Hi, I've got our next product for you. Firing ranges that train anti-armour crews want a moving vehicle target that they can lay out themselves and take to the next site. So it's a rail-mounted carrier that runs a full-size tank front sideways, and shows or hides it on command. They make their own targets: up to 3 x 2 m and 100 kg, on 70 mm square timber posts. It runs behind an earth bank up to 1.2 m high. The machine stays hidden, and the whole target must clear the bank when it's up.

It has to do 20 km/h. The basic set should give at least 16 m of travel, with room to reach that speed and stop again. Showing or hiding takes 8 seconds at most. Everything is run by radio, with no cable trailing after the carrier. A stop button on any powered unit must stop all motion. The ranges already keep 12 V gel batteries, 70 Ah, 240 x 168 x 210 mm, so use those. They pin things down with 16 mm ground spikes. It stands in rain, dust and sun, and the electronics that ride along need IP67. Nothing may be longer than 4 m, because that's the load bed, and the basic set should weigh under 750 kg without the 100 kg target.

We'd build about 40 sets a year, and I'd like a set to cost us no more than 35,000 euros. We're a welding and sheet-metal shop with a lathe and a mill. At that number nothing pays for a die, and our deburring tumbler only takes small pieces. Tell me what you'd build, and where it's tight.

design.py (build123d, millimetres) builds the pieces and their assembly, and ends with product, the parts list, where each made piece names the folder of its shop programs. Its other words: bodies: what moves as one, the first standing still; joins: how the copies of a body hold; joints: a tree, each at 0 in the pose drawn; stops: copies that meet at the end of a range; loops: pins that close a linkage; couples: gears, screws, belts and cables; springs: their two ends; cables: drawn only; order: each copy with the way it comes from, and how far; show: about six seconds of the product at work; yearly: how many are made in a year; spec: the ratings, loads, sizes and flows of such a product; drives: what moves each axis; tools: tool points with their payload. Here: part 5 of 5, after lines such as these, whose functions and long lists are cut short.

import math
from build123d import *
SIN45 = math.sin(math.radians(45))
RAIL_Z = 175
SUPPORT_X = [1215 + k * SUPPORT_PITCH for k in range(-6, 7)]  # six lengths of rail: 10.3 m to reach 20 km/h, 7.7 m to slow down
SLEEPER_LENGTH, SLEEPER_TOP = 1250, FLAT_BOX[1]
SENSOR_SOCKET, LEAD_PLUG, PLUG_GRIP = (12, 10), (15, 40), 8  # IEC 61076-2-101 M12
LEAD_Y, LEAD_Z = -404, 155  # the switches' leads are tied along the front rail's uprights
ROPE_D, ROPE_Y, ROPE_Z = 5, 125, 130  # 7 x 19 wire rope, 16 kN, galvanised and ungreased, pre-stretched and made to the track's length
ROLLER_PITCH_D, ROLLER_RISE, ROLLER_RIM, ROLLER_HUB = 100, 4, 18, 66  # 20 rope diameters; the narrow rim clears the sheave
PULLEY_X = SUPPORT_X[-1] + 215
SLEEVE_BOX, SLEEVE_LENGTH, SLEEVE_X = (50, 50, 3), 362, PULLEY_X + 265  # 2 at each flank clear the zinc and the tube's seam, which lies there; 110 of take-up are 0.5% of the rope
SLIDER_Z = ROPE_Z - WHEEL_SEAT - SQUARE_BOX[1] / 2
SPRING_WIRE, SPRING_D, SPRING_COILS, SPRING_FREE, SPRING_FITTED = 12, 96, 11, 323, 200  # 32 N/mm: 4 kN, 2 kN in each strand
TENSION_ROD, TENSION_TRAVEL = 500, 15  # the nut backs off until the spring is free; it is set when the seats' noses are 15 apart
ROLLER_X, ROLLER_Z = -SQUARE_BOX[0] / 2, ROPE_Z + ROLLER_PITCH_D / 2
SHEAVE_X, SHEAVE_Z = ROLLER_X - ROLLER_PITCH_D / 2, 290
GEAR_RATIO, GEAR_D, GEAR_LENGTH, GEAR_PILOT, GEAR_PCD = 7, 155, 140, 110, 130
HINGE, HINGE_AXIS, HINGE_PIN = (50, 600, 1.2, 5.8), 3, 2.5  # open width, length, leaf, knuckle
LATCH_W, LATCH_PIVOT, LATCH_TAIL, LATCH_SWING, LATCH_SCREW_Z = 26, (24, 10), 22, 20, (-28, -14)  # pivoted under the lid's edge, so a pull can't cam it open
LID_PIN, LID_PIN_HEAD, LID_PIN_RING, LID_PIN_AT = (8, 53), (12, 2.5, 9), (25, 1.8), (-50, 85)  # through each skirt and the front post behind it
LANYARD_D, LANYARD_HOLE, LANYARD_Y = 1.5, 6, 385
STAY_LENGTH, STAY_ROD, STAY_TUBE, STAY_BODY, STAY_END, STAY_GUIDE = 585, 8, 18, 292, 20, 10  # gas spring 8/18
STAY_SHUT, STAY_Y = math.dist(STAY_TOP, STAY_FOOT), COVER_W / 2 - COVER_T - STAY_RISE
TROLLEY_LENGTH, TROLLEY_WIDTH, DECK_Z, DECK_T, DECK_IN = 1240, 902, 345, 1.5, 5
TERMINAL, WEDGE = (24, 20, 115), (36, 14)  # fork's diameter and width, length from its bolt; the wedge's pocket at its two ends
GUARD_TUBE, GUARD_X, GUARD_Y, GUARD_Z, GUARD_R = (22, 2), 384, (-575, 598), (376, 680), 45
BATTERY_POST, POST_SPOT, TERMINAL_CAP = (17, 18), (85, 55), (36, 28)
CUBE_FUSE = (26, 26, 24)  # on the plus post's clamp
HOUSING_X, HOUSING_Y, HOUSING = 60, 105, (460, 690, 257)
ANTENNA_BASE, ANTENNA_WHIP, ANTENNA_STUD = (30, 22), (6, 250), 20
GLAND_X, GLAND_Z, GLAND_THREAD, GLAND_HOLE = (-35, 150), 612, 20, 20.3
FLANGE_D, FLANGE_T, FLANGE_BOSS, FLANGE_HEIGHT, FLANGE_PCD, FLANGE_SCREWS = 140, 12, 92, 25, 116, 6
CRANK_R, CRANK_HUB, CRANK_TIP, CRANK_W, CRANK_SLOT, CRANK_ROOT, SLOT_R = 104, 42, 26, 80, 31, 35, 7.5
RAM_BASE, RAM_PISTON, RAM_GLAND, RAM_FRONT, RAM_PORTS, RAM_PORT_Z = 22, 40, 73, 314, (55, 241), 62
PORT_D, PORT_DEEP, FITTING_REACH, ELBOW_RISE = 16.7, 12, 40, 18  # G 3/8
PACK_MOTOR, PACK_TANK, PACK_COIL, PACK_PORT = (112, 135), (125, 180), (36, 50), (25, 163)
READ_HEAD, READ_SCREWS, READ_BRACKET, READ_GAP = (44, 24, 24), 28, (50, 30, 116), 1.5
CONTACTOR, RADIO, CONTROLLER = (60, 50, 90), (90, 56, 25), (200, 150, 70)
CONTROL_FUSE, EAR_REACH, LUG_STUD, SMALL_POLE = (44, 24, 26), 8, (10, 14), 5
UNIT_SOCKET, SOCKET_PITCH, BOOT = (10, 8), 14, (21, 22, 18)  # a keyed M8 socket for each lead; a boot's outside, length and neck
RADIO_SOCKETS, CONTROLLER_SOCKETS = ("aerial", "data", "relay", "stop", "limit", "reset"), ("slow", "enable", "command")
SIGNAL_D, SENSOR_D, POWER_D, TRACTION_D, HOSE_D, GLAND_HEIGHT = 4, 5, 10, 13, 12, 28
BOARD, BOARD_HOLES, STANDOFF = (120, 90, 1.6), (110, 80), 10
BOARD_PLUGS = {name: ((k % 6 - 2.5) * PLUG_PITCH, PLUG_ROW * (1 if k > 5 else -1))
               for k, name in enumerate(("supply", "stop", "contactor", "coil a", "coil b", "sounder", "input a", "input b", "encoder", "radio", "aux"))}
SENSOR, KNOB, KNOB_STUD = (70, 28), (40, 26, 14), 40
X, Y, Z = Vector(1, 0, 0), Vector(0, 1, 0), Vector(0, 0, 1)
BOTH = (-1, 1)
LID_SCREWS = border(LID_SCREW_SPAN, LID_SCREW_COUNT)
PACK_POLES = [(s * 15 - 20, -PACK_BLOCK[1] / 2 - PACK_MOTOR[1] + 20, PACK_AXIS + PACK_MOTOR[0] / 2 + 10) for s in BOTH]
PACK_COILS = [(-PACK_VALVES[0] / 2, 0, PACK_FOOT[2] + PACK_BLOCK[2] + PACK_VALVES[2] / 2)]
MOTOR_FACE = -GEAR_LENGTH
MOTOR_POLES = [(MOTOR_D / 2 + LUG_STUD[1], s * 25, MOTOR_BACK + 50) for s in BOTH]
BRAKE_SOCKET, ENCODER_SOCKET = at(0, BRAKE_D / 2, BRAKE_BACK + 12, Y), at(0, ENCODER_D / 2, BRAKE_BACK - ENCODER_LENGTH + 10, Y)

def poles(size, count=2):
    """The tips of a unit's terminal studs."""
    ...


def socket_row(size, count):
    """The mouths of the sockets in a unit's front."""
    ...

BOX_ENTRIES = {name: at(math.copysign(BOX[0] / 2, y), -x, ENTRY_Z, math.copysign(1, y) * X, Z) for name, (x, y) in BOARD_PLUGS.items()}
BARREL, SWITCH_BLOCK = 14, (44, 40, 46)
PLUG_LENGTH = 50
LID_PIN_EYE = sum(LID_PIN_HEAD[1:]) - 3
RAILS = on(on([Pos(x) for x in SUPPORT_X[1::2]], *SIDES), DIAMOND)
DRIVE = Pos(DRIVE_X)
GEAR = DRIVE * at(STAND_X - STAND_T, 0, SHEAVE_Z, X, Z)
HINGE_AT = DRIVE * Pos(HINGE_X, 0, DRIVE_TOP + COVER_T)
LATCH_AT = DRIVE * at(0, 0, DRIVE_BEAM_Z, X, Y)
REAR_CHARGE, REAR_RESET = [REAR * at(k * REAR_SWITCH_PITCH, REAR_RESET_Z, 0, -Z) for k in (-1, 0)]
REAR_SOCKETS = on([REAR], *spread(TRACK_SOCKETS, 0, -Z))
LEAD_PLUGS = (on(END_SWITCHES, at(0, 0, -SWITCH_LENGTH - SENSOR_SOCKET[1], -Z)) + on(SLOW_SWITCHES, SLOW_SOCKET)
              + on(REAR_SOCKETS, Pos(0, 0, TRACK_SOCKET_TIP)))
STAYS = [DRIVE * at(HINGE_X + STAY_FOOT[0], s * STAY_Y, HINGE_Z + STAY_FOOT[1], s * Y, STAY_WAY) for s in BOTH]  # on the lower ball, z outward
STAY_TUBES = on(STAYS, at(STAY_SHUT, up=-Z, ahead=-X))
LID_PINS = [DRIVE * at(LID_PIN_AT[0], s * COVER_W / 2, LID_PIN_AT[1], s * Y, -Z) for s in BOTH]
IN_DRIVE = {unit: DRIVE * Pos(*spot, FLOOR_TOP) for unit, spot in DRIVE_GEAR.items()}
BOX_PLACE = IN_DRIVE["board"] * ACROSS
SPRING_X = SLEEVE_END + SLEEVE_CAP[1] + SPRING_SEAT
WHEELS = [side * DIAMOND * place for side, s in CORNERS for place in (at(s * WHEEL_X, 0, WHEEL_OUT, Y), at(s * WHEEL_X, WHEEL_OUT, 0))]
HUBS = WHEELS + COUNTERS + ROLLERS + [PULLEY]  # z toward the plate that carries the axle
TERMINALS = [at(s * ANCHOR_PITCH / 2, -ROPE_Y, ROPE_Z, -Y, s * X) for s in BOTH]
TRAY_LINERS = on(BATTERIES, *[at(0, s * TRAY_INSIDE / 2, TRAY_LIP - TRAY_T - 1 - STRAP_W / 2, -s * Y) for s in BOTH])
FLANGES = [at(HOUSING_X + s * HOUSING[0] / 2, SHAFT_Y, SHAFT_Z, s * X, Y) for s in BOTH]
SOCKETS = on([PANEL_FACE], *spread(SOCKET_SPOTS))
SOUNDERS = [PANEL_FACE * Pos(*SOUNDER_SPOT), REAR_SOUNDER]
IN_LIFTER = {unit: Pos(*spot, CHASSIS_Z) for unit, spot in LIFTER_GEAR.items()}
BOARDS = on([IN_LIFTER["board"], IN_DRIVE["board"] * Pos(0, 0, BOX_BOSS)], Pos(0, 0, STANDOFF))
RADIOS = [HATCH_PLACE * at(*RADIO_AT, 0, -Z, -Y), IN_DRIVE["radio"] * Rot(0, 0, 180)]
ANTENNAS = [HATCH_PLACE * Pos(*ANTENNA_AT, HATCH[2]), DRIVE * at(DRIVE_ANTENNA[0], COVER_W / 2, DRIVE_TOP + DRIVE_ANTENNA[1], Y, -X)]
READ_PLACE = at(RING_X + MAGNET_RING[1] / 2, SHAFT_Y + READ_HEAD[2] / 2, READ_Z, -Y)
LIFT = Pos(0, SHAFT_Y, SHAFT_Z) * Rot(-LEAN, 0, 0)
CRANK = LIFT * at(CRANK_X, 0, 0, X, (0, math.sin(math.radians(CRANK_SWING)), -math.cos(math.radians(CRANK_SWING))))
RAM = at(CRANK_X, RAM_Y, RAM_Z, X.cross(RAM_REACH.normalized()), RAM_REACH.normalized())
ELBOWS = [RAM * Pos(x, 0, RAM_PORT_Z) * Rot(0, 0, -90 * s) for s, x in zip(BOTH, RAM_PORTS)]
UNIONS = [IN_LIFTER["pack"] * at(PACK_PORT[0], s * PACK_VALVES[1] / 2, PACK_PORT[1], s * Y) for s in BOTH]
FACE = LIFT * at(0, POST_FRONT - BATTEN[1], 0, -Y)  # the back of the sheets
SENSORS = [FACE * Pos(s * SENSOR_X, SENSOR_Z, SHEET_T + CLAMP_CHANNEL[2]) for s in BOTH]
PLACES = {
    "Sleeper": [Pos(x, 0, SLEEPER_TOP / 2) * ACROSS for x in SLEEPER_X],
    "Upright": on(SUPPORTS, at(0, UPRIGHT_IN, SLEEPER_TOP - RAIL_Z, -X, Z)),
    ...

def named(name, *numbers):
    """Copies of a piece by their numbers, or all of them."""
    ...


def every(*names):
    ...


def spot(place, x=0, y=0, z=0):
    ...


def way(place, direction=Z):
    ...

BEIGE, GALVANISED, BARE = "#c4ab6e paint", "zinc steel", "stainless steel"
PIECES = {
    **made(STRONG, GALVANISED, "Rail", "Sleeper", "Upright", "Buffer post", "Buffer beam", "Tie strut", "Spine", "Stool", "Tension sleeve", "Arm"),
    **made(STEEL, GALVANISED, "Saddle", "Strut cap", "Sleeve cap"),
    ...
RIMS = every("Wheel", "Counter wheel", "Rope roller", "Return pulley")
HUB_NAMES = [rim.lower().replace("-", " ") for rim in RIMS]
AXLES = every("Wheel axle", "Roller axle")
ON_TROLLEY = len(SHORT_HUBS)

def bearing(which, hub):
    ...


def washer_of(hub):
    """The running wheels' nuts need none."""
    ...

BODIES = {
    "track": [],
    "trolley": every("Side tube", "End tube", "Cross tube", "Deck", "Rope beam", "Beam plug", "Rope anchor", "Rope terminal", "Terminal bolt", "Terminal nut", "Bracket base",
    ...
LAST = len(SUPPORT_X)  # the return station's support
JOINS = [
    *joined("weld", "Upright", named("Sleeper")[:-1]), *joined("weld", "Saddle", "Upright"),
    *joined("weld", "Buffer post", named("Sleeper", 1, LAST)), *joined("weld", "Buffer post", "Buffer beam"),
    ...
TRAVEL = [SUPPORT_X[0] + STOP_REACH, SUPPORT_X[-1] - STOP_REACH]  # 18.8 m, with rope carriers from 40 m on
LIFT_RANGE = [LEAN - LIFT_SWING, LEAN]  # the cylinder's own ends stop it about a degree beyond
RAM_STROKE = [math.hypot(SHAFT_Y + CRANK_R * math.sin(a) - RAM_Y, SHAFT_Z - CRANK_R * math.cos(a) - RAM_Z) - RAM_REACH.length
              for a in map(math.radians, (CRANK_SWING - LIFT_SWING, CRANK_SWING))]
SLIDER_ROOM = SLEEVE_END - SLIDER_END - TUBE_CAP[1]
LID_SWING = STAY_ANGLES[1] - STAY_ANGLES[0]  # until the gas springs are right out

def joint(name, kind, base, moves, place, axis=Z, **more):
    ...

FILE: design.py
JOINTS = [
    joint("travel", "slide", "track", "trolley", Pos(0, 0, RAIL_Z), X, range=TRAVEL),
    joint("lift", "hinge", "trolley", "target", LIFT * Pos(HOUSING_X), X, range=LIFT_RANGE),
    joint("ram swing", "hinge", "trolley", "barrel", RAM, -Y),
    joint("ram", "slide", "barrel", "rod", RAM * Pos(RAM_FRONT), X, range=RAM_STROKE),
    joint("sheave", "hinge", "track", "sheave", GEAR),
    joint("motor", "hinge", "track", "rotor", GEAR * Pos(0, 0, MOTOR_FACE)),
    joint("tension", "slide", "track", "slider", Pos(SLEEVE_X, 0, SLIDER_Z), X, range=[-TENSION_TRAVEL, SLIDER_ROOM], holds_by="load"),  # the rope against the spring
    joint("latch", "hinge", "track", "latch", LATCH_AT * Pos(0, *LATCH_PIVOT), X, range=[0, LATCH_SWING], holds_by=["Latch hook-1", "Latch base-1"]),  # by its own spring
    joint("lid", "hinge", "track", "lid", HINGE_AT * Pos(0, 0, HINGE_AXIS), -Y, range=[0, LID_SWING], after={"latch": LATCH_SWING}, holds_by=["Stay rod-1", "Stay tube-1"]),
    *[joint(f"stay swing {k}", "hinge", "track", f"stay rod {k}", stay) for k, stay in enumerate(STAYS, 1)],
    *[joint(f"stay {k}", "slide", f"stay rod {k}", f"stay tube {k}", stay * Pos(STAY_END), X, range=[0, STAY_LENGTH - STAY_SHUT]) for k, stay in enumerate(STAYS, 1)],
    *[joint(f"lid pin {k}", "slide", "track", f"lid pin {k}", pin, range=[0, LID_PIN[1] + 5], loose=True) for k, pin in enumerate(LID_PINS, 1)],
    *[joint(name, "hinge", base, name, place) for name, base, place in zip(HUB_NAMES, ["trolley"] * ON_TROLLEY + ["track", "track", "slider"], HUBS)],
]


def rope_turn(radius, sense):
    """Degrees a millimetre of rope."""
    return sense * math.degrees(1 / radius)


COUPLES = [
    # The sheave drives the trolley, not the reverse: its liner grips up to 1.2 kN with 2 kN in the rope
    {"follows": "sheave", "drive": "travel", "ratio": rope_turn(ROPE_Y, 1), "cable": True},
    {"follows": "motor", "drive": "sheave", "ratio": GEAR_RATIO, "between": ["Gearbox input-1", "Gearbox output-1"], "unit": True},
    *[{"follows": name, "drive": "travel", "ratio": rope_turn(radius, -1), "cable": True}
      for name, radius in zip(HUB_NAMES[ON_TROLLEY:], (ROLLER_PITCH_D / 2, ROLLER_PITCH_D / 2, ROPE_Y))],
    *[{"follows": name, "drive": "travel", "between": [rim, "Rail-5" if place.position.Y < 0 else "Rail-6"], "friction": True}
      for name, rim, place in zip(HUB_NAMES, RIMS, WHEELS)],
]


# ---------------------------------------------------------------- order of assembly
def put(name, direction, travel, *numbers):
    """Steps for copies of a piece, each coming from its own direction; those that come the same way share a step."""
    steps = {}
    for copy in named(name, *numbers):
        steps.setdefault(tuple(way(PLACES[name][int(copy.rpartition("-")[2]) - 1], direction)), []).append(copy)
    return [{"put": some, "from": list(side), "travel": travel} for side, some in steps.items()]


def move(some, *path):
    """One step, along straight moves in the product's frame."""
    if len(path) == 1:
        return [{"put": some, "from": list(path[0].normalized()), "travel": path[0].length}]
    return [{"put": some, "path": [list(leg) for leg in path]} if path else {"put": some}]


def group(name, steps, *path):
    return [{"group": name, "steps": steps}, *move(["@" + name], *path)]


def span(first, last):
    return range(first, last + 1)


def fit_wheel(hub, side):
    """Presses the bearings in, and bolts the wheel on from side."""
    pair = list(zip(bearing("inner", hub), bearing("outer", hub)))
    axis, k = Vector(way(HUBS[hub])), hub + 1
    steps = move([RIMS[hub]]) + move(list(pair[0]), -30 * axis) + put("Bearing spacer", Z, 40, k) + move(list(pair[1]), 30 * axis)
    rim = group(HUB_NAMES[hub] + " set", steps, 160 * side)
    nut_on = [step for washer in washer_of(hub) for step in put("Washer", Z, 20, washer)] + put("Axle nut", Z, 20, k)
    if hub < ON_TROLLEY:
        return move([f"Axle collar-{k}"], 60 * side) + rim + move([AXLES[hub]], -75 * axis) + nut_on
    return rim + move([AXLES[hub]], -115 * axis) + nut_on


def panel_fit(head, back, *numbers):
    return put(head, Z, 30, *numbers) + put(back, Z, 20, *numbers)


def battery_bank(k, fuse):
    pair = (2 * k - 1, 2 * k)
    return (put("Battery liner", Z, 30, *span(4 * k - 3, 4 * k)) + [step for n in pair for step in move([f"Battery case-{n}", f"Battery lid-{n}"], 500 * Z)]
            + group(f"strap set {k}", move([f"Battery strap-{k}"]) + put("Battery pad", -Z, 30, k) + put("Battery liner", Z, 30, *[len(TRAY_LINERS) + n for n in pair]), 500 * Z)
            + put("Plus cap", Z, 30, k) + put(fuse, Z, 30) + put("Minus cap", Z, 30, *pair))


def flange_fit(k):
    pair, out = [f"Spherical {half}-{k}" for half in ("outer", "inner")], Vector(way(FLANGES[k - 1]))
    return (group(f"flange set {k}", move([f"Bearing flange-{k}"]) + move(pair, -50 * out) + put("Shaft seal", -Z, 20, k) + put("O-ring", -Z, 30, k), 160 * out)
            + put("Flange screw", Z, 30, *span(FLANGE_SCREWS * (k - 1) + 1, FLANGE_SCREWS * k)))


def stay_set(k):
    return [f"{name}-{k}" for name in ("Stay rod", "Stay tube", "Ball stud", "Ball plate")]


def board_fit(k):
    four = span(4 * k - 3, 4 * k)
    return put("Standoff", Z, 20, *four) + put("Control board", Z, 300, k) + put("Board screw", Z, 20, *four)


def support(k):
    return put("Upright", X, 150, 2 * k - 1, 2 * k) + put("Saddle", Z, 60, 2 * k - 1, 2 * k)


def buffer_frame(k):
    return put("Buffer post", X, 100, 2 * k - 1, 2 * k) + put("Buffer beam", -Y, 100, k)


def buffer_fittings(k):
    return (put("Buffer plug", Z, 20, *span(4 * k - 3, 4 * k)) + put("Fender", Z, 50, 2 * k - 1, 2 * k) + put("Fender screw", Z, 55, *span(4 * k - 3, 4 * k))
            + put("End switch", Z, 90, k) + put("Switch nut", Z, 90, 2 * k - 1, 2 * k))


RAIL_SCREWS = len(PLACES["Rail screw"])
LAST_SCREWS = (RAIL_SCREWS - 4, RAIL_SCREWS - 2)  # in the return station's saddles
TRACK_STEPS = (
    move(named("Sleeper", *span(1, LAST - 1))) + [step for k in span(1, LAST - 1) for step in support(k)] + buffer_frame(1) + put("Tie strut", X, 50) + put("Strut cap", -Z, 30)
    + put("Foot plug", Z, 20, *span(1, 2 * LAST - 2)) + buffer_fittings(1) + put("Rail", Z, 200, 1, 2)
    + [step for k in range(2, len(RAILS), 2) for step in move(named("Rail spigot", k - 1, k), 60 * X) + move(named("Rail", k + 1, k + 2), 30 * X, 200 * Z)]
    + put("Rail screw", Z, 50, *[k for k in span(1, RAIL_SCREWS) if k not in LAST_SCREWS]) + put("Rail plug", Z, 20)
    + put("Rivet nut", Z, 20, *span(9, 12)) + put("Slow switch", Z, 30) + put("Slow switch screw", Z, 40))

TROLLEY_STEPS = (
    move(every("Cross tube")) + put("Side tube", -Y, 100) + put("End tube", -Y, 100) + put("Deck", Z, 50) + put("Rope beam", -Z, 100) + put("Rope anchor", -Y, 100)
    + put("Bracket base", -Z, 50) + put("Bracket web", -Y, 100) + put("Wheel vee", X, 100) + move(named("Counter arm", 1, 4), -100 * Z) + move(named("Counter arm", 2, 3), -100 * Z)
    + put("Beam plug", Z, 20) + put("Rope terminal", X, 60) + put("Terminal bolt", Z, 40) + put("Terminal nut", Z, 20)
    + put("Switch magnet", Z, 30) + put("Magnet screw", Z, 40) + put("Magnet nut", Z, 15)
    + [step for hub in range(ON_TROLLEY) for step in fit_wheel(hub, Vector(way(HUBS[hub], -Z)) if hub < len(WHEELS) else -X * math.copysign(1, HUBS[hub].position.X))])

RETURN_STEPS = (
    move(every("Spine")) + move(named("Sleeper", LAST, LAST + 1), 100 * Z) + support(LAST) + buffer_frame(2) + put("Stool", X, 50) + put("Tension sleeve", Z, 100) + put("Sleeve cap", Z, 50)
    + put("Foot plug", Z, 20, *span(2 * LAST - 1, 2 * LAST + 2)) + buffer_fittings(2)
    + group("slider set", move(every("Tension slider")) + put("Slider cap", Z, 30) + put("Axle boss", -Z, 60, 3) + put("Pulley pan", Z, 30) + put("Tension rod", Z, 30)
            + fit_wheel(len(HUBS) - 1, Z) + put("Cover post", Z, 70, *span(1, 4)) + put("Pulley cover", -Z, 70) + put("Pan screw", Z, 20), -900 * X)
    + group("inner seat", move(["Spring seat-1"]) + put("Seat nose", X, 30, 1), 400 * X) + put("Tension spring", Z, 400)
    + group("outer seat", move(["Spring seat-2"]) + put("Seat nose", X, 30, 2), 280 * X) + put("Rod nut", Z, 170))

GEAR_MOTOR_STEPS = (
    move(every("Stand foot")) + put("Motor stand", X, 50) + move(every("Gearbox housing", "Gearbox output", "Gearbox input"), -200 * X) + put("Gear screw", Z, 30, *span(1, 4))
    + group("motor set", move(every("Motor stator", "Motor armature")) + put("Motor key", Z, 20) + put("Brake key", Z, 20), -100 * X) + put("Gear screw", Z, 30, *span(5, 8))
    + move(every("Brake body", "Brake disc"), -100 * X) + put("Brake screw", Z, 65) + move(every("Encoder body", "Encoder hub"), -50 * X) + put("Encoder screw", Z, 20)
    + put("Sheave key", Z, 20) + group("lined sheave", move(every("Sheave")) + [{"put": every("Sheave liner"), "in_place": "poured"}], 80 * X))

DRIVE_STEPS = (
    move(every("Drive bearer")) + put("Drive sill", Z, 50) + put("Drive foot", Z, 50) + put("Drive floor", Z, 50) + put("Stand pad", Z, 50) + put("Drive tray", Z, 50) + put("Drive stud", Z, 30) + put("Floor stud", Z, 30)
    + put("Front post", X, 50) + put("Rear post", X, 50) + put("Roller post", X, 50) + put("Cover post", Z, 60, *span(5, 8)) + put("Axle boss", -Z, 60, 1, 2) + put("Front beam", Z, 100) + put("Rear beam", Z, 100) + put("Top rail", Z, 100)
    + put("Stay lug", Y, 50) + put("Rivet nut", Z, 20, *span(1, 8)) + put("Foot plug", Z, 20, *span(2 * LAST + 3, 2 * LAST + 6)) + put("Fender", Z, 50, 5, 6) + put("Fender screw", Z, 55, *span(9, 12))
    + fit_wheel(ON_TROLLEY, X) + fit_wheel(ON_TROLLEY + 1, X)
    + group("gear motor", GEAR_MOTOR_STEPS, 550 * Z) + put("Stand screw", Z, 30) + put("Sheave washer", Z, 80) + put("Sheave screw", Z, 80)
    + put("Motor controller", Z, 500) + put("Contactor", Z, 500, 2) + put("Charge fuse", Z, 500, 2) + put("Control fuse", Z, 500, 2) + put("Radio", Z, 500, 2)
    + put("Board box", Z, 500) + put("Ear washer", Z, 500, *span(1, 10)) + [step for k, s in enumerate(BOTH, 11) for step in move([f"Ear washer-{k}"], 20 * Z, 5 * s * Y, 500 * Z)]
    + put("Floor nut", Z, 20) + board_fit(2) + put("Box lid", Z, 50) + put("Box screw", Z, 20) + battery_bank(2, "Drive fuse") + put("Drive stud nut", Z, 25)
    + put("Terminal boot", Z, 20, *span(1, 8))
    + group("hood", move(every("Drive cover", "Drive lid")) + move(every("Hinge leaf", "Hinge flap"), 20 * Z) + put("Handle", Z, 20) + put("Handle screw", Z, 20)
            + [step for k, s in enumerate(BOTH, 1) for step in move(stay_set(k), -40 * s * Y)] + put("Stay nut", Z, 20), 500 * Z)
    + [step for k, s in enumerate(BOTH, 1) for step in move(named("Stay screw", 2 * k - 1, 2 * k), -50 * s * Y, -200 * X)] + put("Lid pin", Z, 60)
    + put("Elbow antenna", Z, 30) + move(["Antenna nut-2"], -80 * Y, -200 * X)
    + group("rear set", move(every("Rear panel")) + panel_fit("Main switch", "Switch contacts", 2) + panel_fit("Stop button", "Stop contacts", 2) + panel_fit("Sounder", "Sounder nut", 2)
            + panel_fit("Reset button", "Reset contacts") + panel_fit("Charge socket", "Charge socket nut", 2) + put("Socket cap", Z, 20, 3) + panel_fit("Track socket", "Track socket nut")
            + put("Terminal boot", Z, 20, 9, 10), -100 * X)
    + put("Cover screw", Z, 20, *span(1, 4))
    + put("Lid bumper", Z, 20) + put("Cover screw", Z, 20, 5, 6) + move(every("Latch base", "Latch hook"), 30 * X) + put("Cover screw", Z, 20, 7, 8))

TIE_STEPS = [step for name in ("Tie sleeve", "Tie bolt") for k, s in enumerate(BOTH, 1) for step in move([f"{name}-{k}"], -115 * X, -90 * s * Y, 350 * X, 600 * Z)]


def guard_loop(k):
    return (move(named("Stanchion", 2 * k - 1, 2 * k)) + move([f"Guard rail-{2 * k - 1}"], -50 * Z) + move([f"Guard rail-{2 * k}"], 50 * Z)
            + put("Guard joint", X, 50, *span(4 * k - 3, 4 * k)) + put("Guard bow", -X, 50, 2 * k - 1, 2 * k))


GUARD_STEPS = (
    move(every("Base tube", "Cross bar")) + put("Base cap", Z, 20) + put("Foot pad", Z, 20) + group("left loop", guard_loop(1), -100 * X) + group("right loop", guard_loop(2), 100 * X)
    + put("Stacking pin", Z, 30) + put("Battery tray", Z, 400) + put("Lifter stud", Z, 30, *span(1, 6)))

HOUSING_STEPS = (
    move(every("Right wall")) + group("beam set", move(every("Ram beam")) + put("Ram lug", X, 50), -50 * X) + put("Left wall", -Z, 50) + put("Backing ring", -Z, 50)
    + group("tub set", move(every("Housing tub")) + put("Chassis", Z, 300) + put("Sensor bracket", Z, 300) + put("Lifter stud", Z, 30, *span(7, 10)), -300 * Z)
    + put("Housing stud", Z, 30) + put("Housing foot", X, 30) + put("Housing rim", Z, 30)
    + put("Read head", Z, 40) + put("Read head screw", Z, 40) + put("Read head nut", Z, 15)
    + move(every("Ram barrel", "Ram rod"), 300 * Z) + put("Anchor pin", -Z, 80) + move(["Pin washer-1"], 10 * X, 300 * Z) + put("Circlip", -X, 30, 1) + put("Hose elbow", Z, 30)
    + flange_fit(2) + move(every("Crank"), 300 * Z) + put("Crank pin", -Z, 100) + move(["Pin washer-2"], 10 * X, 40 * Y, 300 * Z) + put("Circlip", -X, 30, 2)
    + group("shaft set", move(every("Lift shaft")) + put("Crank key", Z, 20) + put("Set collar", -Z, 480, 2) + put("Set screw", Z, 20, 3) + put("Magnet ring", -Z, 220)
            + put("Set collar", -Z, 180, 1), -620 * X)
    + flange_fit(1) + put("Set screw", Z, 20, 1, 2)
    + put("Contactor", Z, 300, 1) + put("Charge fuse", Z, 300, 1) + put("Control fuse", Z, 300, 1) + put("Ear washer", Z, 300, *span(13, 18)) + put("Housing nut", Z, 20, *span(7, 12)) + board_fit(1)
    + put("Power pack", Z, 300) + put("Lifter stud nut", Z, 200, *span(7, 10)) + put("Hose union", Z, 20)
    + panel_fit("Main switch", "Switch contacts", 1) + panel_fit("Gland", "Gland nut") + panel_fit("Breather", "Breather nut") + put("Gasket stop", Z, 20, *span(1, 6)) + put("Panel gasket", Z, 20)
    + group("panel set", move(every("Connector panel")) + panel_fit("Socket", "Socket nut") + panel_fit("Charge socket", "Charge socket nut", 1)
            + panel_fit("Stop button", "Stop contacts", 1) + panel_fit("Sounder", "Sounder nut", 1), -100 * X)
    + put("Housing nut", Z, 20, *span(1, 6)) + put("Socket cap", Z, 20, 1, 2) + put("Lid gasket", Z, 20) + put("Gasket stop", Z, 20, *span(11, 10 + len(LID_SCREWS)))
    + group("lid set", move(every("Housing lid")) + put("Hatch stud", Z, 20, *span(1, 4)), 20 * Z) + put("Lid screw", Z, 20)
    + put("Gasket stop", Z, 20, *span(7, 10)) + put("Hatch gasket", Z, 20)
    + group("hatch set", move(every("Radio hatch")) + put("Hatch stud", Z, 20, 5, 6) + put("Radio", Z, 30, 1) + put("Ear washer", Z, 30, 19, 20) + put("Hatch nut", Z, 20, 5, 6)
            + panel_fit("Antenna", "Antenna nut", 1), 60 * Z)
    + put("Hatch nut", Z, 20, *span(1, 4)))

SILHOUETTE_STEPS = (
    move(every("Post")) + put("Long batten", Z, 50) + put("Short batten", Z, 50) + put("Post screw", Z, 65, *span(1, 12))
    + put("Middle sheet", Z, 50) + put("Left sheet", Z, 50) + put("Right sheet", Z, 50) + put("Sheet screw", Z, 30))

ORDER = (
    TRACK_STEPS + group("trolley set", TROLLEY_STEPS, (SUPPORT_X[-1] + TROLLEY_LENGTH) * X) + group("return station", RETURN_STEPS, 600 * X) + put("Rail screw", Z, 50, *LAST_SCREWS)
    + group("drive unit", DRIVE_STEPS, -300 * X) + TIE_STEPS + put("Lead plug", Z, 15, *span(1, 4)) + put("Lead plug", Z, 15, *span(5, 8))
    + move(every("Rope guard"), 150 * X, 600 * Z) + put("Cover screw", Z, 20, *span(9, 12)) + put("Clamp block", Z, 30)
    + group("lifter", GUARD_STEPS + group("housing", HOUSING_STEPS, 35 * Z, -50 * X, 500 * Z) + put("Foot washer", Z, 22) + put("Lifter stud nut", Z, 25, *span(1, 4))
            + battery_bank(1, "Lifter fuse") + put("Lifter stud nut", Z, 25, 5, 6), 300 * Z)
    + move(named("U bolt", 1, 2), 120 * Z, -100 * X) + move(named("U bolt", 3, 4), 120 * Z, 100 * X) + put("U bolt plate", Z, 30) + put("U bolt nut", Z, 20)
    + put("Arm", X, 150) + put("Arm bolt", Z, 60) + put("Arm nut", Z, 20) + put("Arm plug", Z, 20)
    + move(["Post holder-1"], -500 * X) + move(["Post holder-2"], 500 * X) + group("silhouette", SILHOUETTE_STEPS, 300 * Vector(way(LIFT)))
    + put("Tommy screw", Z, 60) + put("Post screw", Z, 65, 13, 14) + put("Sensor clamp", -Z, 60) + put("Hit sensor", Z, 20) + put("Thrust pad", Y, 60) + put("Star knob", Z, 45) + put("Sensor plug", Z, 30))


# ---------------------------------------------------------------- rope, hoses and leads
def point(place, *offset):
    return (place * Pos(*offset)).position if offset else place.position


def level(where, z):
    return Vector(where.X, where.Y, z)


def carried(body, stops):
    """Pairs each point with the body that carries it: a name among the points changes the body."""
    pairs = []
    for stop in stops:
        if isinstance(stop, str):
            body = stop
        else:
            pairs.append((body, Vector(stop)))
    return pairs


def cable(d, finish, stations):
    return {"d": d, "finish": finish, "through": [[body, [round(v, 2) for v in where], [round(v, 4) for v in ahead.normalized()]] for body, where, ahead in stations]}


def laid(d, finish, body, *corners):
    """A cable in straight runs, its corners rounded to four diameters where the runs allow."""
    run = carried(body, corners)
    legs = [b - a for (_, a), (_, b) in zip(run, run[1:])]
    room = [leg.length * (0.95 if k in (0, len(legs) - 1) else 0.48) for k, leg in enumerate(legs)]
    stations = [(*run[0], legs[0])]
    for k, (carrier, corner) in enumerate(run[1:-1]):
        back = min(4 * d * math.tan(math.radians(legs[k].get_angle(legs[k + 1]) / 2)), room[k], room[k + 1])
        stations += [(carrier, corner - legs[k].normalized() * back, legs[k]), (carrier, corner + legs[k + 1].normalized() * back, legs[k + 1])]
    return cable(d, finish, stations + [(*run[-1], legs[-1])])


def hanging(d, finish, body, *stops):
    """A cable that swings freely through its points."""
    run = carried(body, stops)
    legs = [(b - a).normalized() for (_, a), (_, b) in zip(run, run[1:])]
    return cable(d, finish, [(*stop, a + b) for stop, a, b in zip(run, legs[:1] + legs, legs + legs[-1:])])


def arch(d, finish, body, start, end, z, *between):
    """A lead that rises from one terminal, crosses at the height z and comes down on another."""
    return laid(d, finish, body, start, level(start, z), *between, level(end, z), end)


def studs(place, size, count=2):
    return [point(place, *pole) for pole in poles(size, count)]


def sockets_of(place, size, names):
    return {name: point(place, *mouth) for name, mouth in zip(names, socket_row(size, len(names)))}


def fuse_side(name):
    """Where the cable leaves a post's fuse."""
    return point(PLACES[name][0], -TERMINAL_CAP[0] / 2 - CUBE_FUSE[0], 0, TERMINAL_CAP[1] / 2)


def plugs(board):
    return {name: point(board, *where, BOARD[2]) for name, where in BOARD_PLUGS.items()}


def rope():
    """From the trolley under a roller, over the sheave, under the other roller, round the return pulley and back."""
    turn, sheave = ROLLER_PITCH_D / 2, DRIVE * Pos(SHEAVE_X, 0, SHEAVE_Z)
    near, far = [[("track", point(DRIVE, ROLLER_X, y, ROPE_Z), -X), (name, point(DRIVE, ROLLER_X - turn * SIN45, y, ROLLER_Z - turn * SIN45), Z - X),
                  ("track", point(DRIVE, SHEAVE_X, y, ROLLER_Z), Z), ("track", point(sheave, 0, y, 0), Z)] for y, name in zip((-ROPE_Y, ROPE_Y), HUB_NAMES[ON_TROLLEY:])]
    arc = [(math.cos(a), math.sin(a)) for a in map(math.radians, (45, 90, 135))]
    over = [("track" if k % 2 == 0 else "sheave", point(sheave, 0, -ROPE_Y * cos, ROPE_Y * sin), sin * Y + cos * Z) for k, (cos, sin) in enumerate(arc)]
    around = [("slider" if k % 2 == 0 else HUB_NAMES[-1], Vector(PULLEY_X + ROPE_Y * sin, ROPE_Y * cos, ROPE_Z), cos * X - sin * Y) for k, (cos, sin) in enumerate(arc)]
    return cable(ROPE_D, GALVANISED, [
        ("trolley", point(TERMINALS[0], TERMINAL[2]), -X), *near, *over, *[(body, where, -ahead) for body, where, ahead in reversed(far)],
        ("slider", Vector(PULLEY_X, ROPE_Y, ROPE_Z), X), *around, ("slider", Vector(PULLEY_X, -ROPE_Y, ROPE_Z), -X),
        ("trolley", point(TERMINALS[1], TERMINAL[2]), -X)])


def cap_side(name, k, side):
    """Where a cable leaves a battery clamp."""
    return point(PLACES[name][k], *(side * TERMINAL_CAP[0] / 2 + Z * TERMINAL_CAP[1] / 2))


def hose(union, elbow):
    """It turns back in a half circle, which gives as the cylinder swings."""
    start, end, out = point(union, 0, 0, FITTING_REACH / 2), point(elbow, 0, FITTING_REACH, ELBOW_RISE), Vector(way(union))
    turn = Vector(start.X, end.Y, start.Z)
    across = end - turn
    return cable(HOSE_D, BLACK, [("trolley", start, out), ("trolley", turn, out), ("trolley", turn + across / 2 + out * across.length / 2, across), ("barrel", end, -Vector(way(elbow, Y)))])


def lifter_cables():
    board, pack, radio = plugs(BOARDS[0]), IN_LIFTER["pack"], sockets_of(RADIOS[0], RADIO, RADIO_SOCKETS)
    switch, stop = studs(PLACES["Switch contacts"][0], SWITCH_BLOCK), studs(PLACES["Stop contacts"][0], SWITCH_BLOCK, 4)
    contactor, motor = studs(IN_LIFTER["contactor"], CONTACTOR), [point(pack, *pole) for pole in PACK_POLES]
    small_fuse, charge_fuse = studs(IN_LIFTER["control fuse"], CONTROL_FUSE), studs(IN_LIFTER["charge fuse"], CONTROL_FUSE)
    minus, plus = cap_side("Minus cap", 0, X), fuse_side("Lifter fuse")
    coils = [point(pack, *PACK_COILS[0]) + Vector(-PACK_COIL[1] - UNIT_SOCKET[1], 0, s * SOCKET_PITCH / 2) for s in BOTH]
    contactor_coil, aerial = point(IN_LIFTER["contactor"], *socket_row(CONTACTOR, 1)[0]), point(ANTENNAS[0], 0, 0, -ANTENNA_STUD)
    head, sounder = point(READ_PLACE, READ_HEAD[0] / 2, 0, READ_HEAD[2] / 2), point(SOUNDERS[0], 0, 0, -BARREL)
    sockets = [point(socket, 0, 0, -BARREL) for socket in SOCKETS]

    def power(finish, *corners):
        return laid(POWER_D, finish, "trolley", *corners)

    def to_board(plug, z, *corners):
        return laid(SIGNAL_D, GREY, "trolley", *corners, level(board[plug], z), board[plug])

    def from_radio(socket, z):
        return radio[socket], radio[socket] + 16 * X, level(radio[socket], z) + 16 * X

    def to_stop(socket, pole, z):
        return laid(SIGNAL_D, GREY, "trolley", *from_radio(socket, z), level(stop[pole], z) + 20 * X, stop[pole] + 20 * X, stop[pole])

    return [
        power(RED, cap_side("Plus cap", 0, X), cap_side("Minus cap", 1, -X)),
        power(RED, plus, (GLAND_X[1], plus.Y, GLAND_Z), (GLAND_X[1], switch[0].Y + 40, GLAND_Z), switch[0] + 40 * Y, switch[0]),
        power(RED, switch[1], switch[1] + 85 * Y, Vector(120, switch[1].Y + 85, 605), level(contactor[0], 605), contactor[0]),
        arch(POWER_D, RED, "trolley", contactor[1], motor[0], 590),
        power(BLACK, minus, (GLAND_X[0], minus.Y, GLAND_Z), (GLAND_X[0], motor[1].Y - 20, GLAND_Z), level(motor[1], GLAND_Z), motor[1]),
        laid(SIGNAL_D, RED, "trolley", contactor[0], contactor[0] + Vector(-12, 15, 15), (-100, -60, 500), level(small_fuse[0], 482), small_fuse[0]),
        arch(SIGNAL_D, RED, "trolley", small_fuse[1], board["supply"], 490),
        to_board("supply", 530, motor[1], motor[1] + 20 * Z + 15 * Y, (-10, -60, 550)),
        laid(SENSOR_D, RED, "trolley", sockets[3], sockets[3] + 60 * X, level(charge_fuse[0], 520), charge_fuse[0]),
        laid(SENSOR_D, RED, "trolley", charge_fuse[1], level(charge_fuse[1], 628), (switch[0].X, -60, 628), switch[0] + 30 * Y + 10 * Z, switch[0]),
        laid(SENSOR_D, BLACK, "trolley", sockets[3], sockets[3] + 30 * X, (-20, -80, 575), motor[1] + 25 * Z + 15 * Y, motor[1]),
        to_board("stop", 540, stop[0], stop[0] + 15 * X - 12 * Z, (-125, -110, 550), (-125, 40, 540)),
        to_stop("relay", 1, 633), to_board("stop", 615, *from_radio("relay", 622), (-20, 40, 622)),
        to_stop("stop", 2, 628), to_stop("stop", 3, 623),
        to_board("contactor", 475, contactor_coil, contactor_coil - 20 * Y, contactor_coil + Vector(-55, -20, 0), (contactor_coil.X - 55, 40, 475)),
        *[to_board(plug, coil.Z, coil, coil - 14 * X) for plug, coil in zip(("coil a", "coil b"), coils)],
        to_board("sounder", 600, sounder, sounder + 25 * X, (-120, 40, 600)),
        to_board("input a", sockets[0].Z, sockets[0], sockets[0] + 20 * X),
        to_board("input b", sockets[1].Z, sockets[1], sockets[1] + 20 * X),
        to_board("aux", 625, sockets[2], sockets[2] + 35 * X, (-110, 20, 625)),
        to_board("encoder", head.Z, head, head + 25 * X),
        to_board("radio", 634, *from_radio("data", 634), (-25, -40, 634)),
        laid(SIGNAL_D, BLACK, "trolley", radio["aerial"], radio["aerial"] + 9 * X, aerial + Vector(-11, -12, -30), aerial - 30 * Z, aerial),
        *map(hose, UNIONS, ELBOWS),
    ]


def sensor_leads():
    """Each hangs in a loose curve from its sensor, and crosses to the guard near the shaft, where it moves least."""
    left, right = [point(sensor, -s * SENSOR[0] / 2, 0, SENSOR[1] / 2) for s, sensor in zip(BOTH, SENSORS)]
    upper, lower = [point(socket, 0, 0, 3 + PLUG_LENGTH) for socket in SOCKETS[:2]]
    hank = [Vector(GUARD_X + 30 * math.sin(a), 400 + 5 * a, GUARD_Z[1] + 30 * math.cos(a)) for a in (k * math.pi / 2 for k in range(1, 12))]  # spare length, wound on the guard
    return [
        hanging(SENSOR_D, BLACK, "target", left, left + Vector(18, -6, -30), (-1405, 290, 1320), (-1345, 285, 1120), (-1195, 250, 835), (-1020, 200, 595), (-870, 150, 370),
                "trolley", (-680, 90, 385), (-480, 30, 490), lower - 70 * X - 10 * Z, lower - 15 * X, lower),
        hanging(SENSOR_D, BLACK, "target", right, right + Vector(-35, -6, -30), (1335, 290, 1370), (1310, 290, 1220), (1250, 290, 1030), (1155, 285, 855), (985, 275, 705),
                (830, 262, 662), (740, 270, 640), (570, 290, 590), "trolley", (470, 340, 660), (GUARD_X + 35, 385, GUARD_Z[1] + 28), *hank,
                (300, 520, 640), (60, 540, 560), (-200, 500, 480), (-290, 300, 420), (-320, 100, 490), upper + Vector(-75, 30, -25), upper - 15 * X, upper),
    ]


def drive_cables():
    board, radio = plugs(BOARDS[1]), sockets_of(RADIOS[1], RADIO, RADIO_SOCKETS)
    switch, stop = studs(PLACES["Switch contacts"][1], SWITCH_BLOCK), studs(PLACES["Stop contacts"][1], SWITCH_BLOCK, 4)
    contactor, stage = studs(IN_DRIVE["contactor"], CONTACTOR), studs(IN_DRIVE["controller"], CONTROLLER, 4)
    inputs, reset = sockets_of(IN_DRIVE["controller"], CONTROLLER, CONTROLLER_SOCKETS), studs(PLACES["Reset contacts"][0], SWITCH_BLOCK)
    small_fuse, charge_fuse = studs(IN_DRIVE["control fuse"], CONTROL_FUSE), studs(IN_DRIVE["charge fuse"], CONTROL_FUSE)
    minus, plus = cap_side("Minus cap", 2, Y), fuse_side("Drive fuse")
    motor = [point(GEAR, *pole) for pole in MOTOR_POLES]
    brake, encoder = [point(GEAR * socket, 0, 0, UNIT_SOCKET[1]) for socket in (BRAKE_SOCKET, ENCODER_SOCKET)]
    contactor_coil, aerial = point(IN_DRIVE["contactor"], *socket_row(CONTACTOR, 1)[0]), point(ANTENNAS[1], 0, 0, -ANTENNA_STUD)
    sounder, charge, *track = [point(place, 0, 0, -BARREL) for place in (SOUNDERS[1], REAR_CHARGE, *REAR_SOCKETS)]

    def power(finish, *corners):
        return laid(TRACTION_D, finish, "track", *corners)

    def lead(*corners, finish=GREY):
        return laid(SIGNAL_D, finish, "track", *corners)

    def to_board(plug, z, *corners, finish=GREY):
        outside = point(BOX_PLACE * BOX_ENTRIES[plug], 0, 0, 22)
        return lead(*corners, level(outside, z), outside, level(board[plug], outside.Z), board[plug], finish=finish)

    def from_radio(socket, z):
        return radio[socket], radio[socket] + 20 * Y, level(radio[socket], z) + 20 * Y

    def from_stage(socket, z):
        return inputs[socket], inputs[socket] - 20 * Y, level(inputs[socket], z) - 20 * Y

    def off_stud(stud):
        """A thin lead leaves a boot beside the thick one."""
        return stud + 4 * Y, stud + 4 * Y + 32 * Z

    return [
        power(RED, cap_side("Plus cap", 1, X), cap_side("Minus cap", 3, -X)),
        power(RED, plus, plus - 70 * X, switch[1] + Vector(160, 60, 0), switch[1] + 90 * X, switch[1]),
        power(RED, switch[0], switch[0] + 70 * X, level(contactor[0], 260), contactor[0]),
        arch(TRACTION_D, RED, "track", contactor[1], stage[0], 205),
        power(BLACK, minus, minus - 60 * X, level(stage[1], 220), stage[1]),
        arch(TRACTION_D, RED, "track", stage[2], motor[1], 450), arch(TRACTION_D, BLACK, "track", stage[3], motor[0], 450),
        lead(*off_stud(contactor[0]), level(small_fuse[0], 170), small_fuse[0], finish=RED),
        to_board("supply", 110, small_fuse[1], level(small_fuse[1], 110), finish=RED), to_board("supply", 150, *off_stud(stage[1]), finish=BLACK),
        laid(SENSOR_D, RED, "track", charge, charge + 60 * X, level(charge_fuse[0], 240), charge_fuse[0]),
        laid(SENSOR_D, RED, "track", charge_fuse[1], level(charge_fuse[1], 340), switch[1] + 40 * X - 4 * Z, switch[1] - 4 * Z),
        laid(SENSOR_D, BLACK, "track", charge, charge + 90 * X, level(stage[1], 240) - 4 * Y, stage[1] - 4 * Y),
        to_board("stop", 300, stop[0], stop[0] + 40 * X),
        lead(*from_radio("relay", 330), stop[1] + 130 * X, stop[1]), to_board("stop", 125, *from_radio("relay", 125)),
        *[lead(*from_radio("stop", 340), pole + 110 * X, pole) for pole in stop[2:]],
        *[lead(*from_radio("reset", 270), pole + 100 * X, pole) for pole in reset],
        *[lead(*from_radio("limit", 180), end + 60 * X, end) for end in track[:2]],
        *[lead(*from_stage("slow", 190), slow + 50 * X, slow) for slow in track[2:]],
        *[to_board(plug, 165, slow, slow + 40 * X, slow + Vector(70, 0, -35)) for plug, slow in zip(("input a", "input b"), track[2:])],
        to_board("contactor", 115, contactor_coil, contactor_coil - 25 * Y, contactor_coil + Vector(30, -45, 37)),
        to_board("coil a", 310, brake, brake - 60 * Y), to_board("encoder", 300, encoder, encoder - 70 * Y),
        to_board("coil b", 135, *from_stage("enable", 135)), to_board("aux", 120, *from_stage("command", 120)),
        to_board("sounder", 350, sounder, sounder + 100 * X), to_board("radio", 110, *from_radio("data", 110)),
        lead(*from_radio("aerial", 290), aerial - 100 * Y, aerial, finish=BLACK),
    ]


def track_leads():
    """From each switch along the front rail and past the drive unit to its rear panel, with a plug at both ends."""
    leads, ground = [], SLEEPER_TOP + SENSOR_D
    for k, (plug, socket) in enumerate(zip(LEAD_PLUGS[:4], LEAD_PLUGS[4:])):
        start, end = [point(place, 0, 0, LEAD_PLUG[1] - PLUG_GRIP) for place in (plug, socket)]
        out, y, z = start + 35 * Vector(way(plug)), LEAD_Y + (SENSOR_D + 1) * (k % 2), LEAD_Z - (SENSOR_D + 1) * (k // 2)
        back, front = end.X - 30 - (SENSOR_D + 1) * k, SUPPORT_X[0] - 150
        along = [(out.X, y, z), (front, y, z)] if k else [(front, y, out.Z)]
        y += 2 * (SENSOR_D + 1) * (k // 2)
        leads.append(laid(SENSOR_D, GREY, "track", start, *[out] * (k < 2), (out.X, along[0][1], out.Z), *along, (front, y, ground), (back, y, ground), (back, end.Y, ground), (back, end.Y, end.Z), end))
    return leads


def lanyards():
    """From each lid pin's ring to the hole in the front foot."""
    ends = [(point(pin, LID_PIN_RING[0] - LID_PIN_RING[1] / 2, 0, LID_PIN_EYE), point(DRIVE, 0, s * LANYARD_Y, SLEEPER_TOP / 2)) for s, pin in zip(BOTH, LID_PINS)]
    return [hanging(LANYARD_D, BARE, f"lid pin {k}", start, "track", start + Vector(25, 20 * s, -12), end + Vector(18, -5 * s, 24), end + 10 * X, end)
            for k, (s, (start, end)) in enumerate(zip(BOTH, ends), 1)]

# Lifter rails: 24 V 50 A (75 A at relief) from two 12 V 70 Ah gel batteries in series, 16 mm2: 100 A fuse on the post, main switch, contactor, pump motor.
#   24 V 3 A to the control board behind the 5 A fuse; 5 V 1 A from the board's converter for processor and angle sensor. The board reads the battery's volts, and reports them.
#   Contactor coil: output "contactor". The proportional valve's raise and lower coils: "coil a", "coil b", pulsed, so that each stroke starts and ends with a ramp of 1 s.
#   Hit sensors: two-core leads to the panel's sockets, "input a" and "input b"; a socket for lamps and simulators: "aux". Sounder: "sounder".
#   Shaft angle: read head, "encoder", zeroed at the cylinder's lower end. Radio: "radio", and a coaxial lead to the antenna.
# Drive unit rails: 24 V 150 A (300 A for 2 s) from two more batteries, 50 mm2: 200 A fuse on the post, main switch, contactor, controller, motor.
#   24 V 3 A and 5 V 1 A as in the lifter, on the same board. Contactor coil: "contactor". Brake: "coil a". Controller's enable: "coil b"; its speed command: "aux".
#   Motor encoder: "encoder". Sounder: "sounder". Radio: "radio". There is no fan.
# The board's eleven sockets all differ in series or number of ways, so no lead fits another's place. "supply" and "stop" bear 10 A, the coil outputs 3 A, the rest 2 A or more.
# Charging: on each module a capped socket takes a 24 V 10 A charger or a solar regulator, through the 15 A fuse to the main switch's battery side.
#   It alone has keying A, so the charger's plug enters no signal socket. Contacts A and B are plus, C and D minus: size 16, 13 A each, with a core of 1.3 mm2 each, two in a lead.
# Stop circuit: on each board "contactor", "coil a" and "coil b" are fed only through the plug "stop": the module's stop button (first contact) and its radio's stop relay, in series.
#   Each button's second contact goes to its radio's stop input. Either button, or 0.3 s without a link, opens the relays of both radios: pump, valve and rope motor are cut
#   and the brake falls in, without the processors, which only read it. The relays stay open until both buttons are out and the reset button on the rear panel is pressed.
# Track ends: the trolley's magnet throws a slow switch 7.7 m before each pair of fenders. Its first contact, on the controller's "slow" socket, brakes travel toward that end
#   to 5 km/h within 5.9 m (405 kg, 1000 N), whatever the encoder says; its second, on "input a" or "input b", corrects the count at each pass.
#   The end switches trip 0.8 m before the fenders and open the drive's stop relay ("limit"); the brake then needs 0.6 m. The reset button, held, bridges them for driving off.
# The two DN6 hoses lead from the pack's valve block to the cylinder's counterbalance valves; they and the rope are listed with the cables
RED, BLACK, GREY = "#b8322a rubber", "black rubber", "grey rubber"
CABLES = [rope(), *lifter_cables(), *sensor_leads(), *drive_cables(), *track_leads(), *lanyards()]

product = {
    "name": "Rail-mounted moving armour target",
    "yearly": 40,
    "pieces": PIECES,
    "bodies": BODIES,
    "joins": JOINS,
    "joints": JOINTS,
    "loops": [{"between": ["rod", "target"], "at": spot(CRANK, CRANK_R), "axis": list(X)},
              *[{"between": [f"stay tube {k}", "lid"], "at": spot(tube), "axis": list(Y)} for k, tube in enumerate(STAY_TUBES, 1)]],
    "couples": COUPLES,
    "stops": [{"joint": "travel", "at": TRAVEL[0], "between": ["End tube-2", "Fender-1"]}, {"joint": "travel", "at": TRAVEL[1], "between": ["End tube-1", "Fender-3"]},
              {"joint": "tension", "at": SLIDER_ROOM, "between": ["Slider cap-1", "Sleeve cap-1"]},
              {"joint": "tension", "at": -TENSION_TRAVEL, "between": ["Seat nose-2", "Seat nose-1"]},
              {"joint": "lid", "at": LID_SWING, "between": ["Stay tube-1", "Stay rod-1"]}],
    "springs": [{"copy": "Tension spring-1", "from": ["track", [SPRING_X, 0, SLIDER_Z]], "to": ["slider", [SPRING_X + SPRING_FITTED, 0, SLIDER_Z]]}],
    "drives": [
        # 9.5 N m x 7 x 0.95 on a 125 mm radius, twice that at the controller's 300 A; 3000 rpm give 20 km/h
        {"joint": "travel", "by": ["Motor stator-1", "Motor armature-1"], "rated": 500, "peak": 1000, "speed": 5560, "brake": True},
        # 180 bar on a 50 mm bore give 35.3 kN; less 8% of friction, 2640 N m on the lever of 81 where the target lies and weighs most, and 2190 upright.
        # 2.8 l/min raise it in 6 s, and the valve meters the same speed down. The rating is that of the lying pose, and the brake is the pair of counterbalance valves
        {"joint": "lift", "by": ["Ram barrel-1", "Ram rod-1"], "rated": 2640, "peak": 2640, "speed": 15, "brake": True},
    ],
    "tools": [{"on": "Middle sheet-1", "at": spot(FACE, 0, 1700), "payload_kg": 100}],
    "cables": CABLES,
    "order": ORDER,
    "show": [{"move": {"lift": LIFT_RANGE[0], "travel": -1500}, "seconds": 1.3}, {"move": {"lift": 0}, "seconds": 1.2},
             {"move": {"travel": 3000}, "seconds": 1.7}, {"move": {"lift": LIFT_RANGE[0]}, "seconds": 0.9}, {"move": {"lift": 0, "travel": 0}, "seconds": 1.3}],
    "spec": {"grams": 670000,
             "volts": 24, "loads": [{"joint": "lift", "newton_metres": 1900}, {"on": "Rope anchor-1", "newtons": 1000, "way": list(X)}]},
}
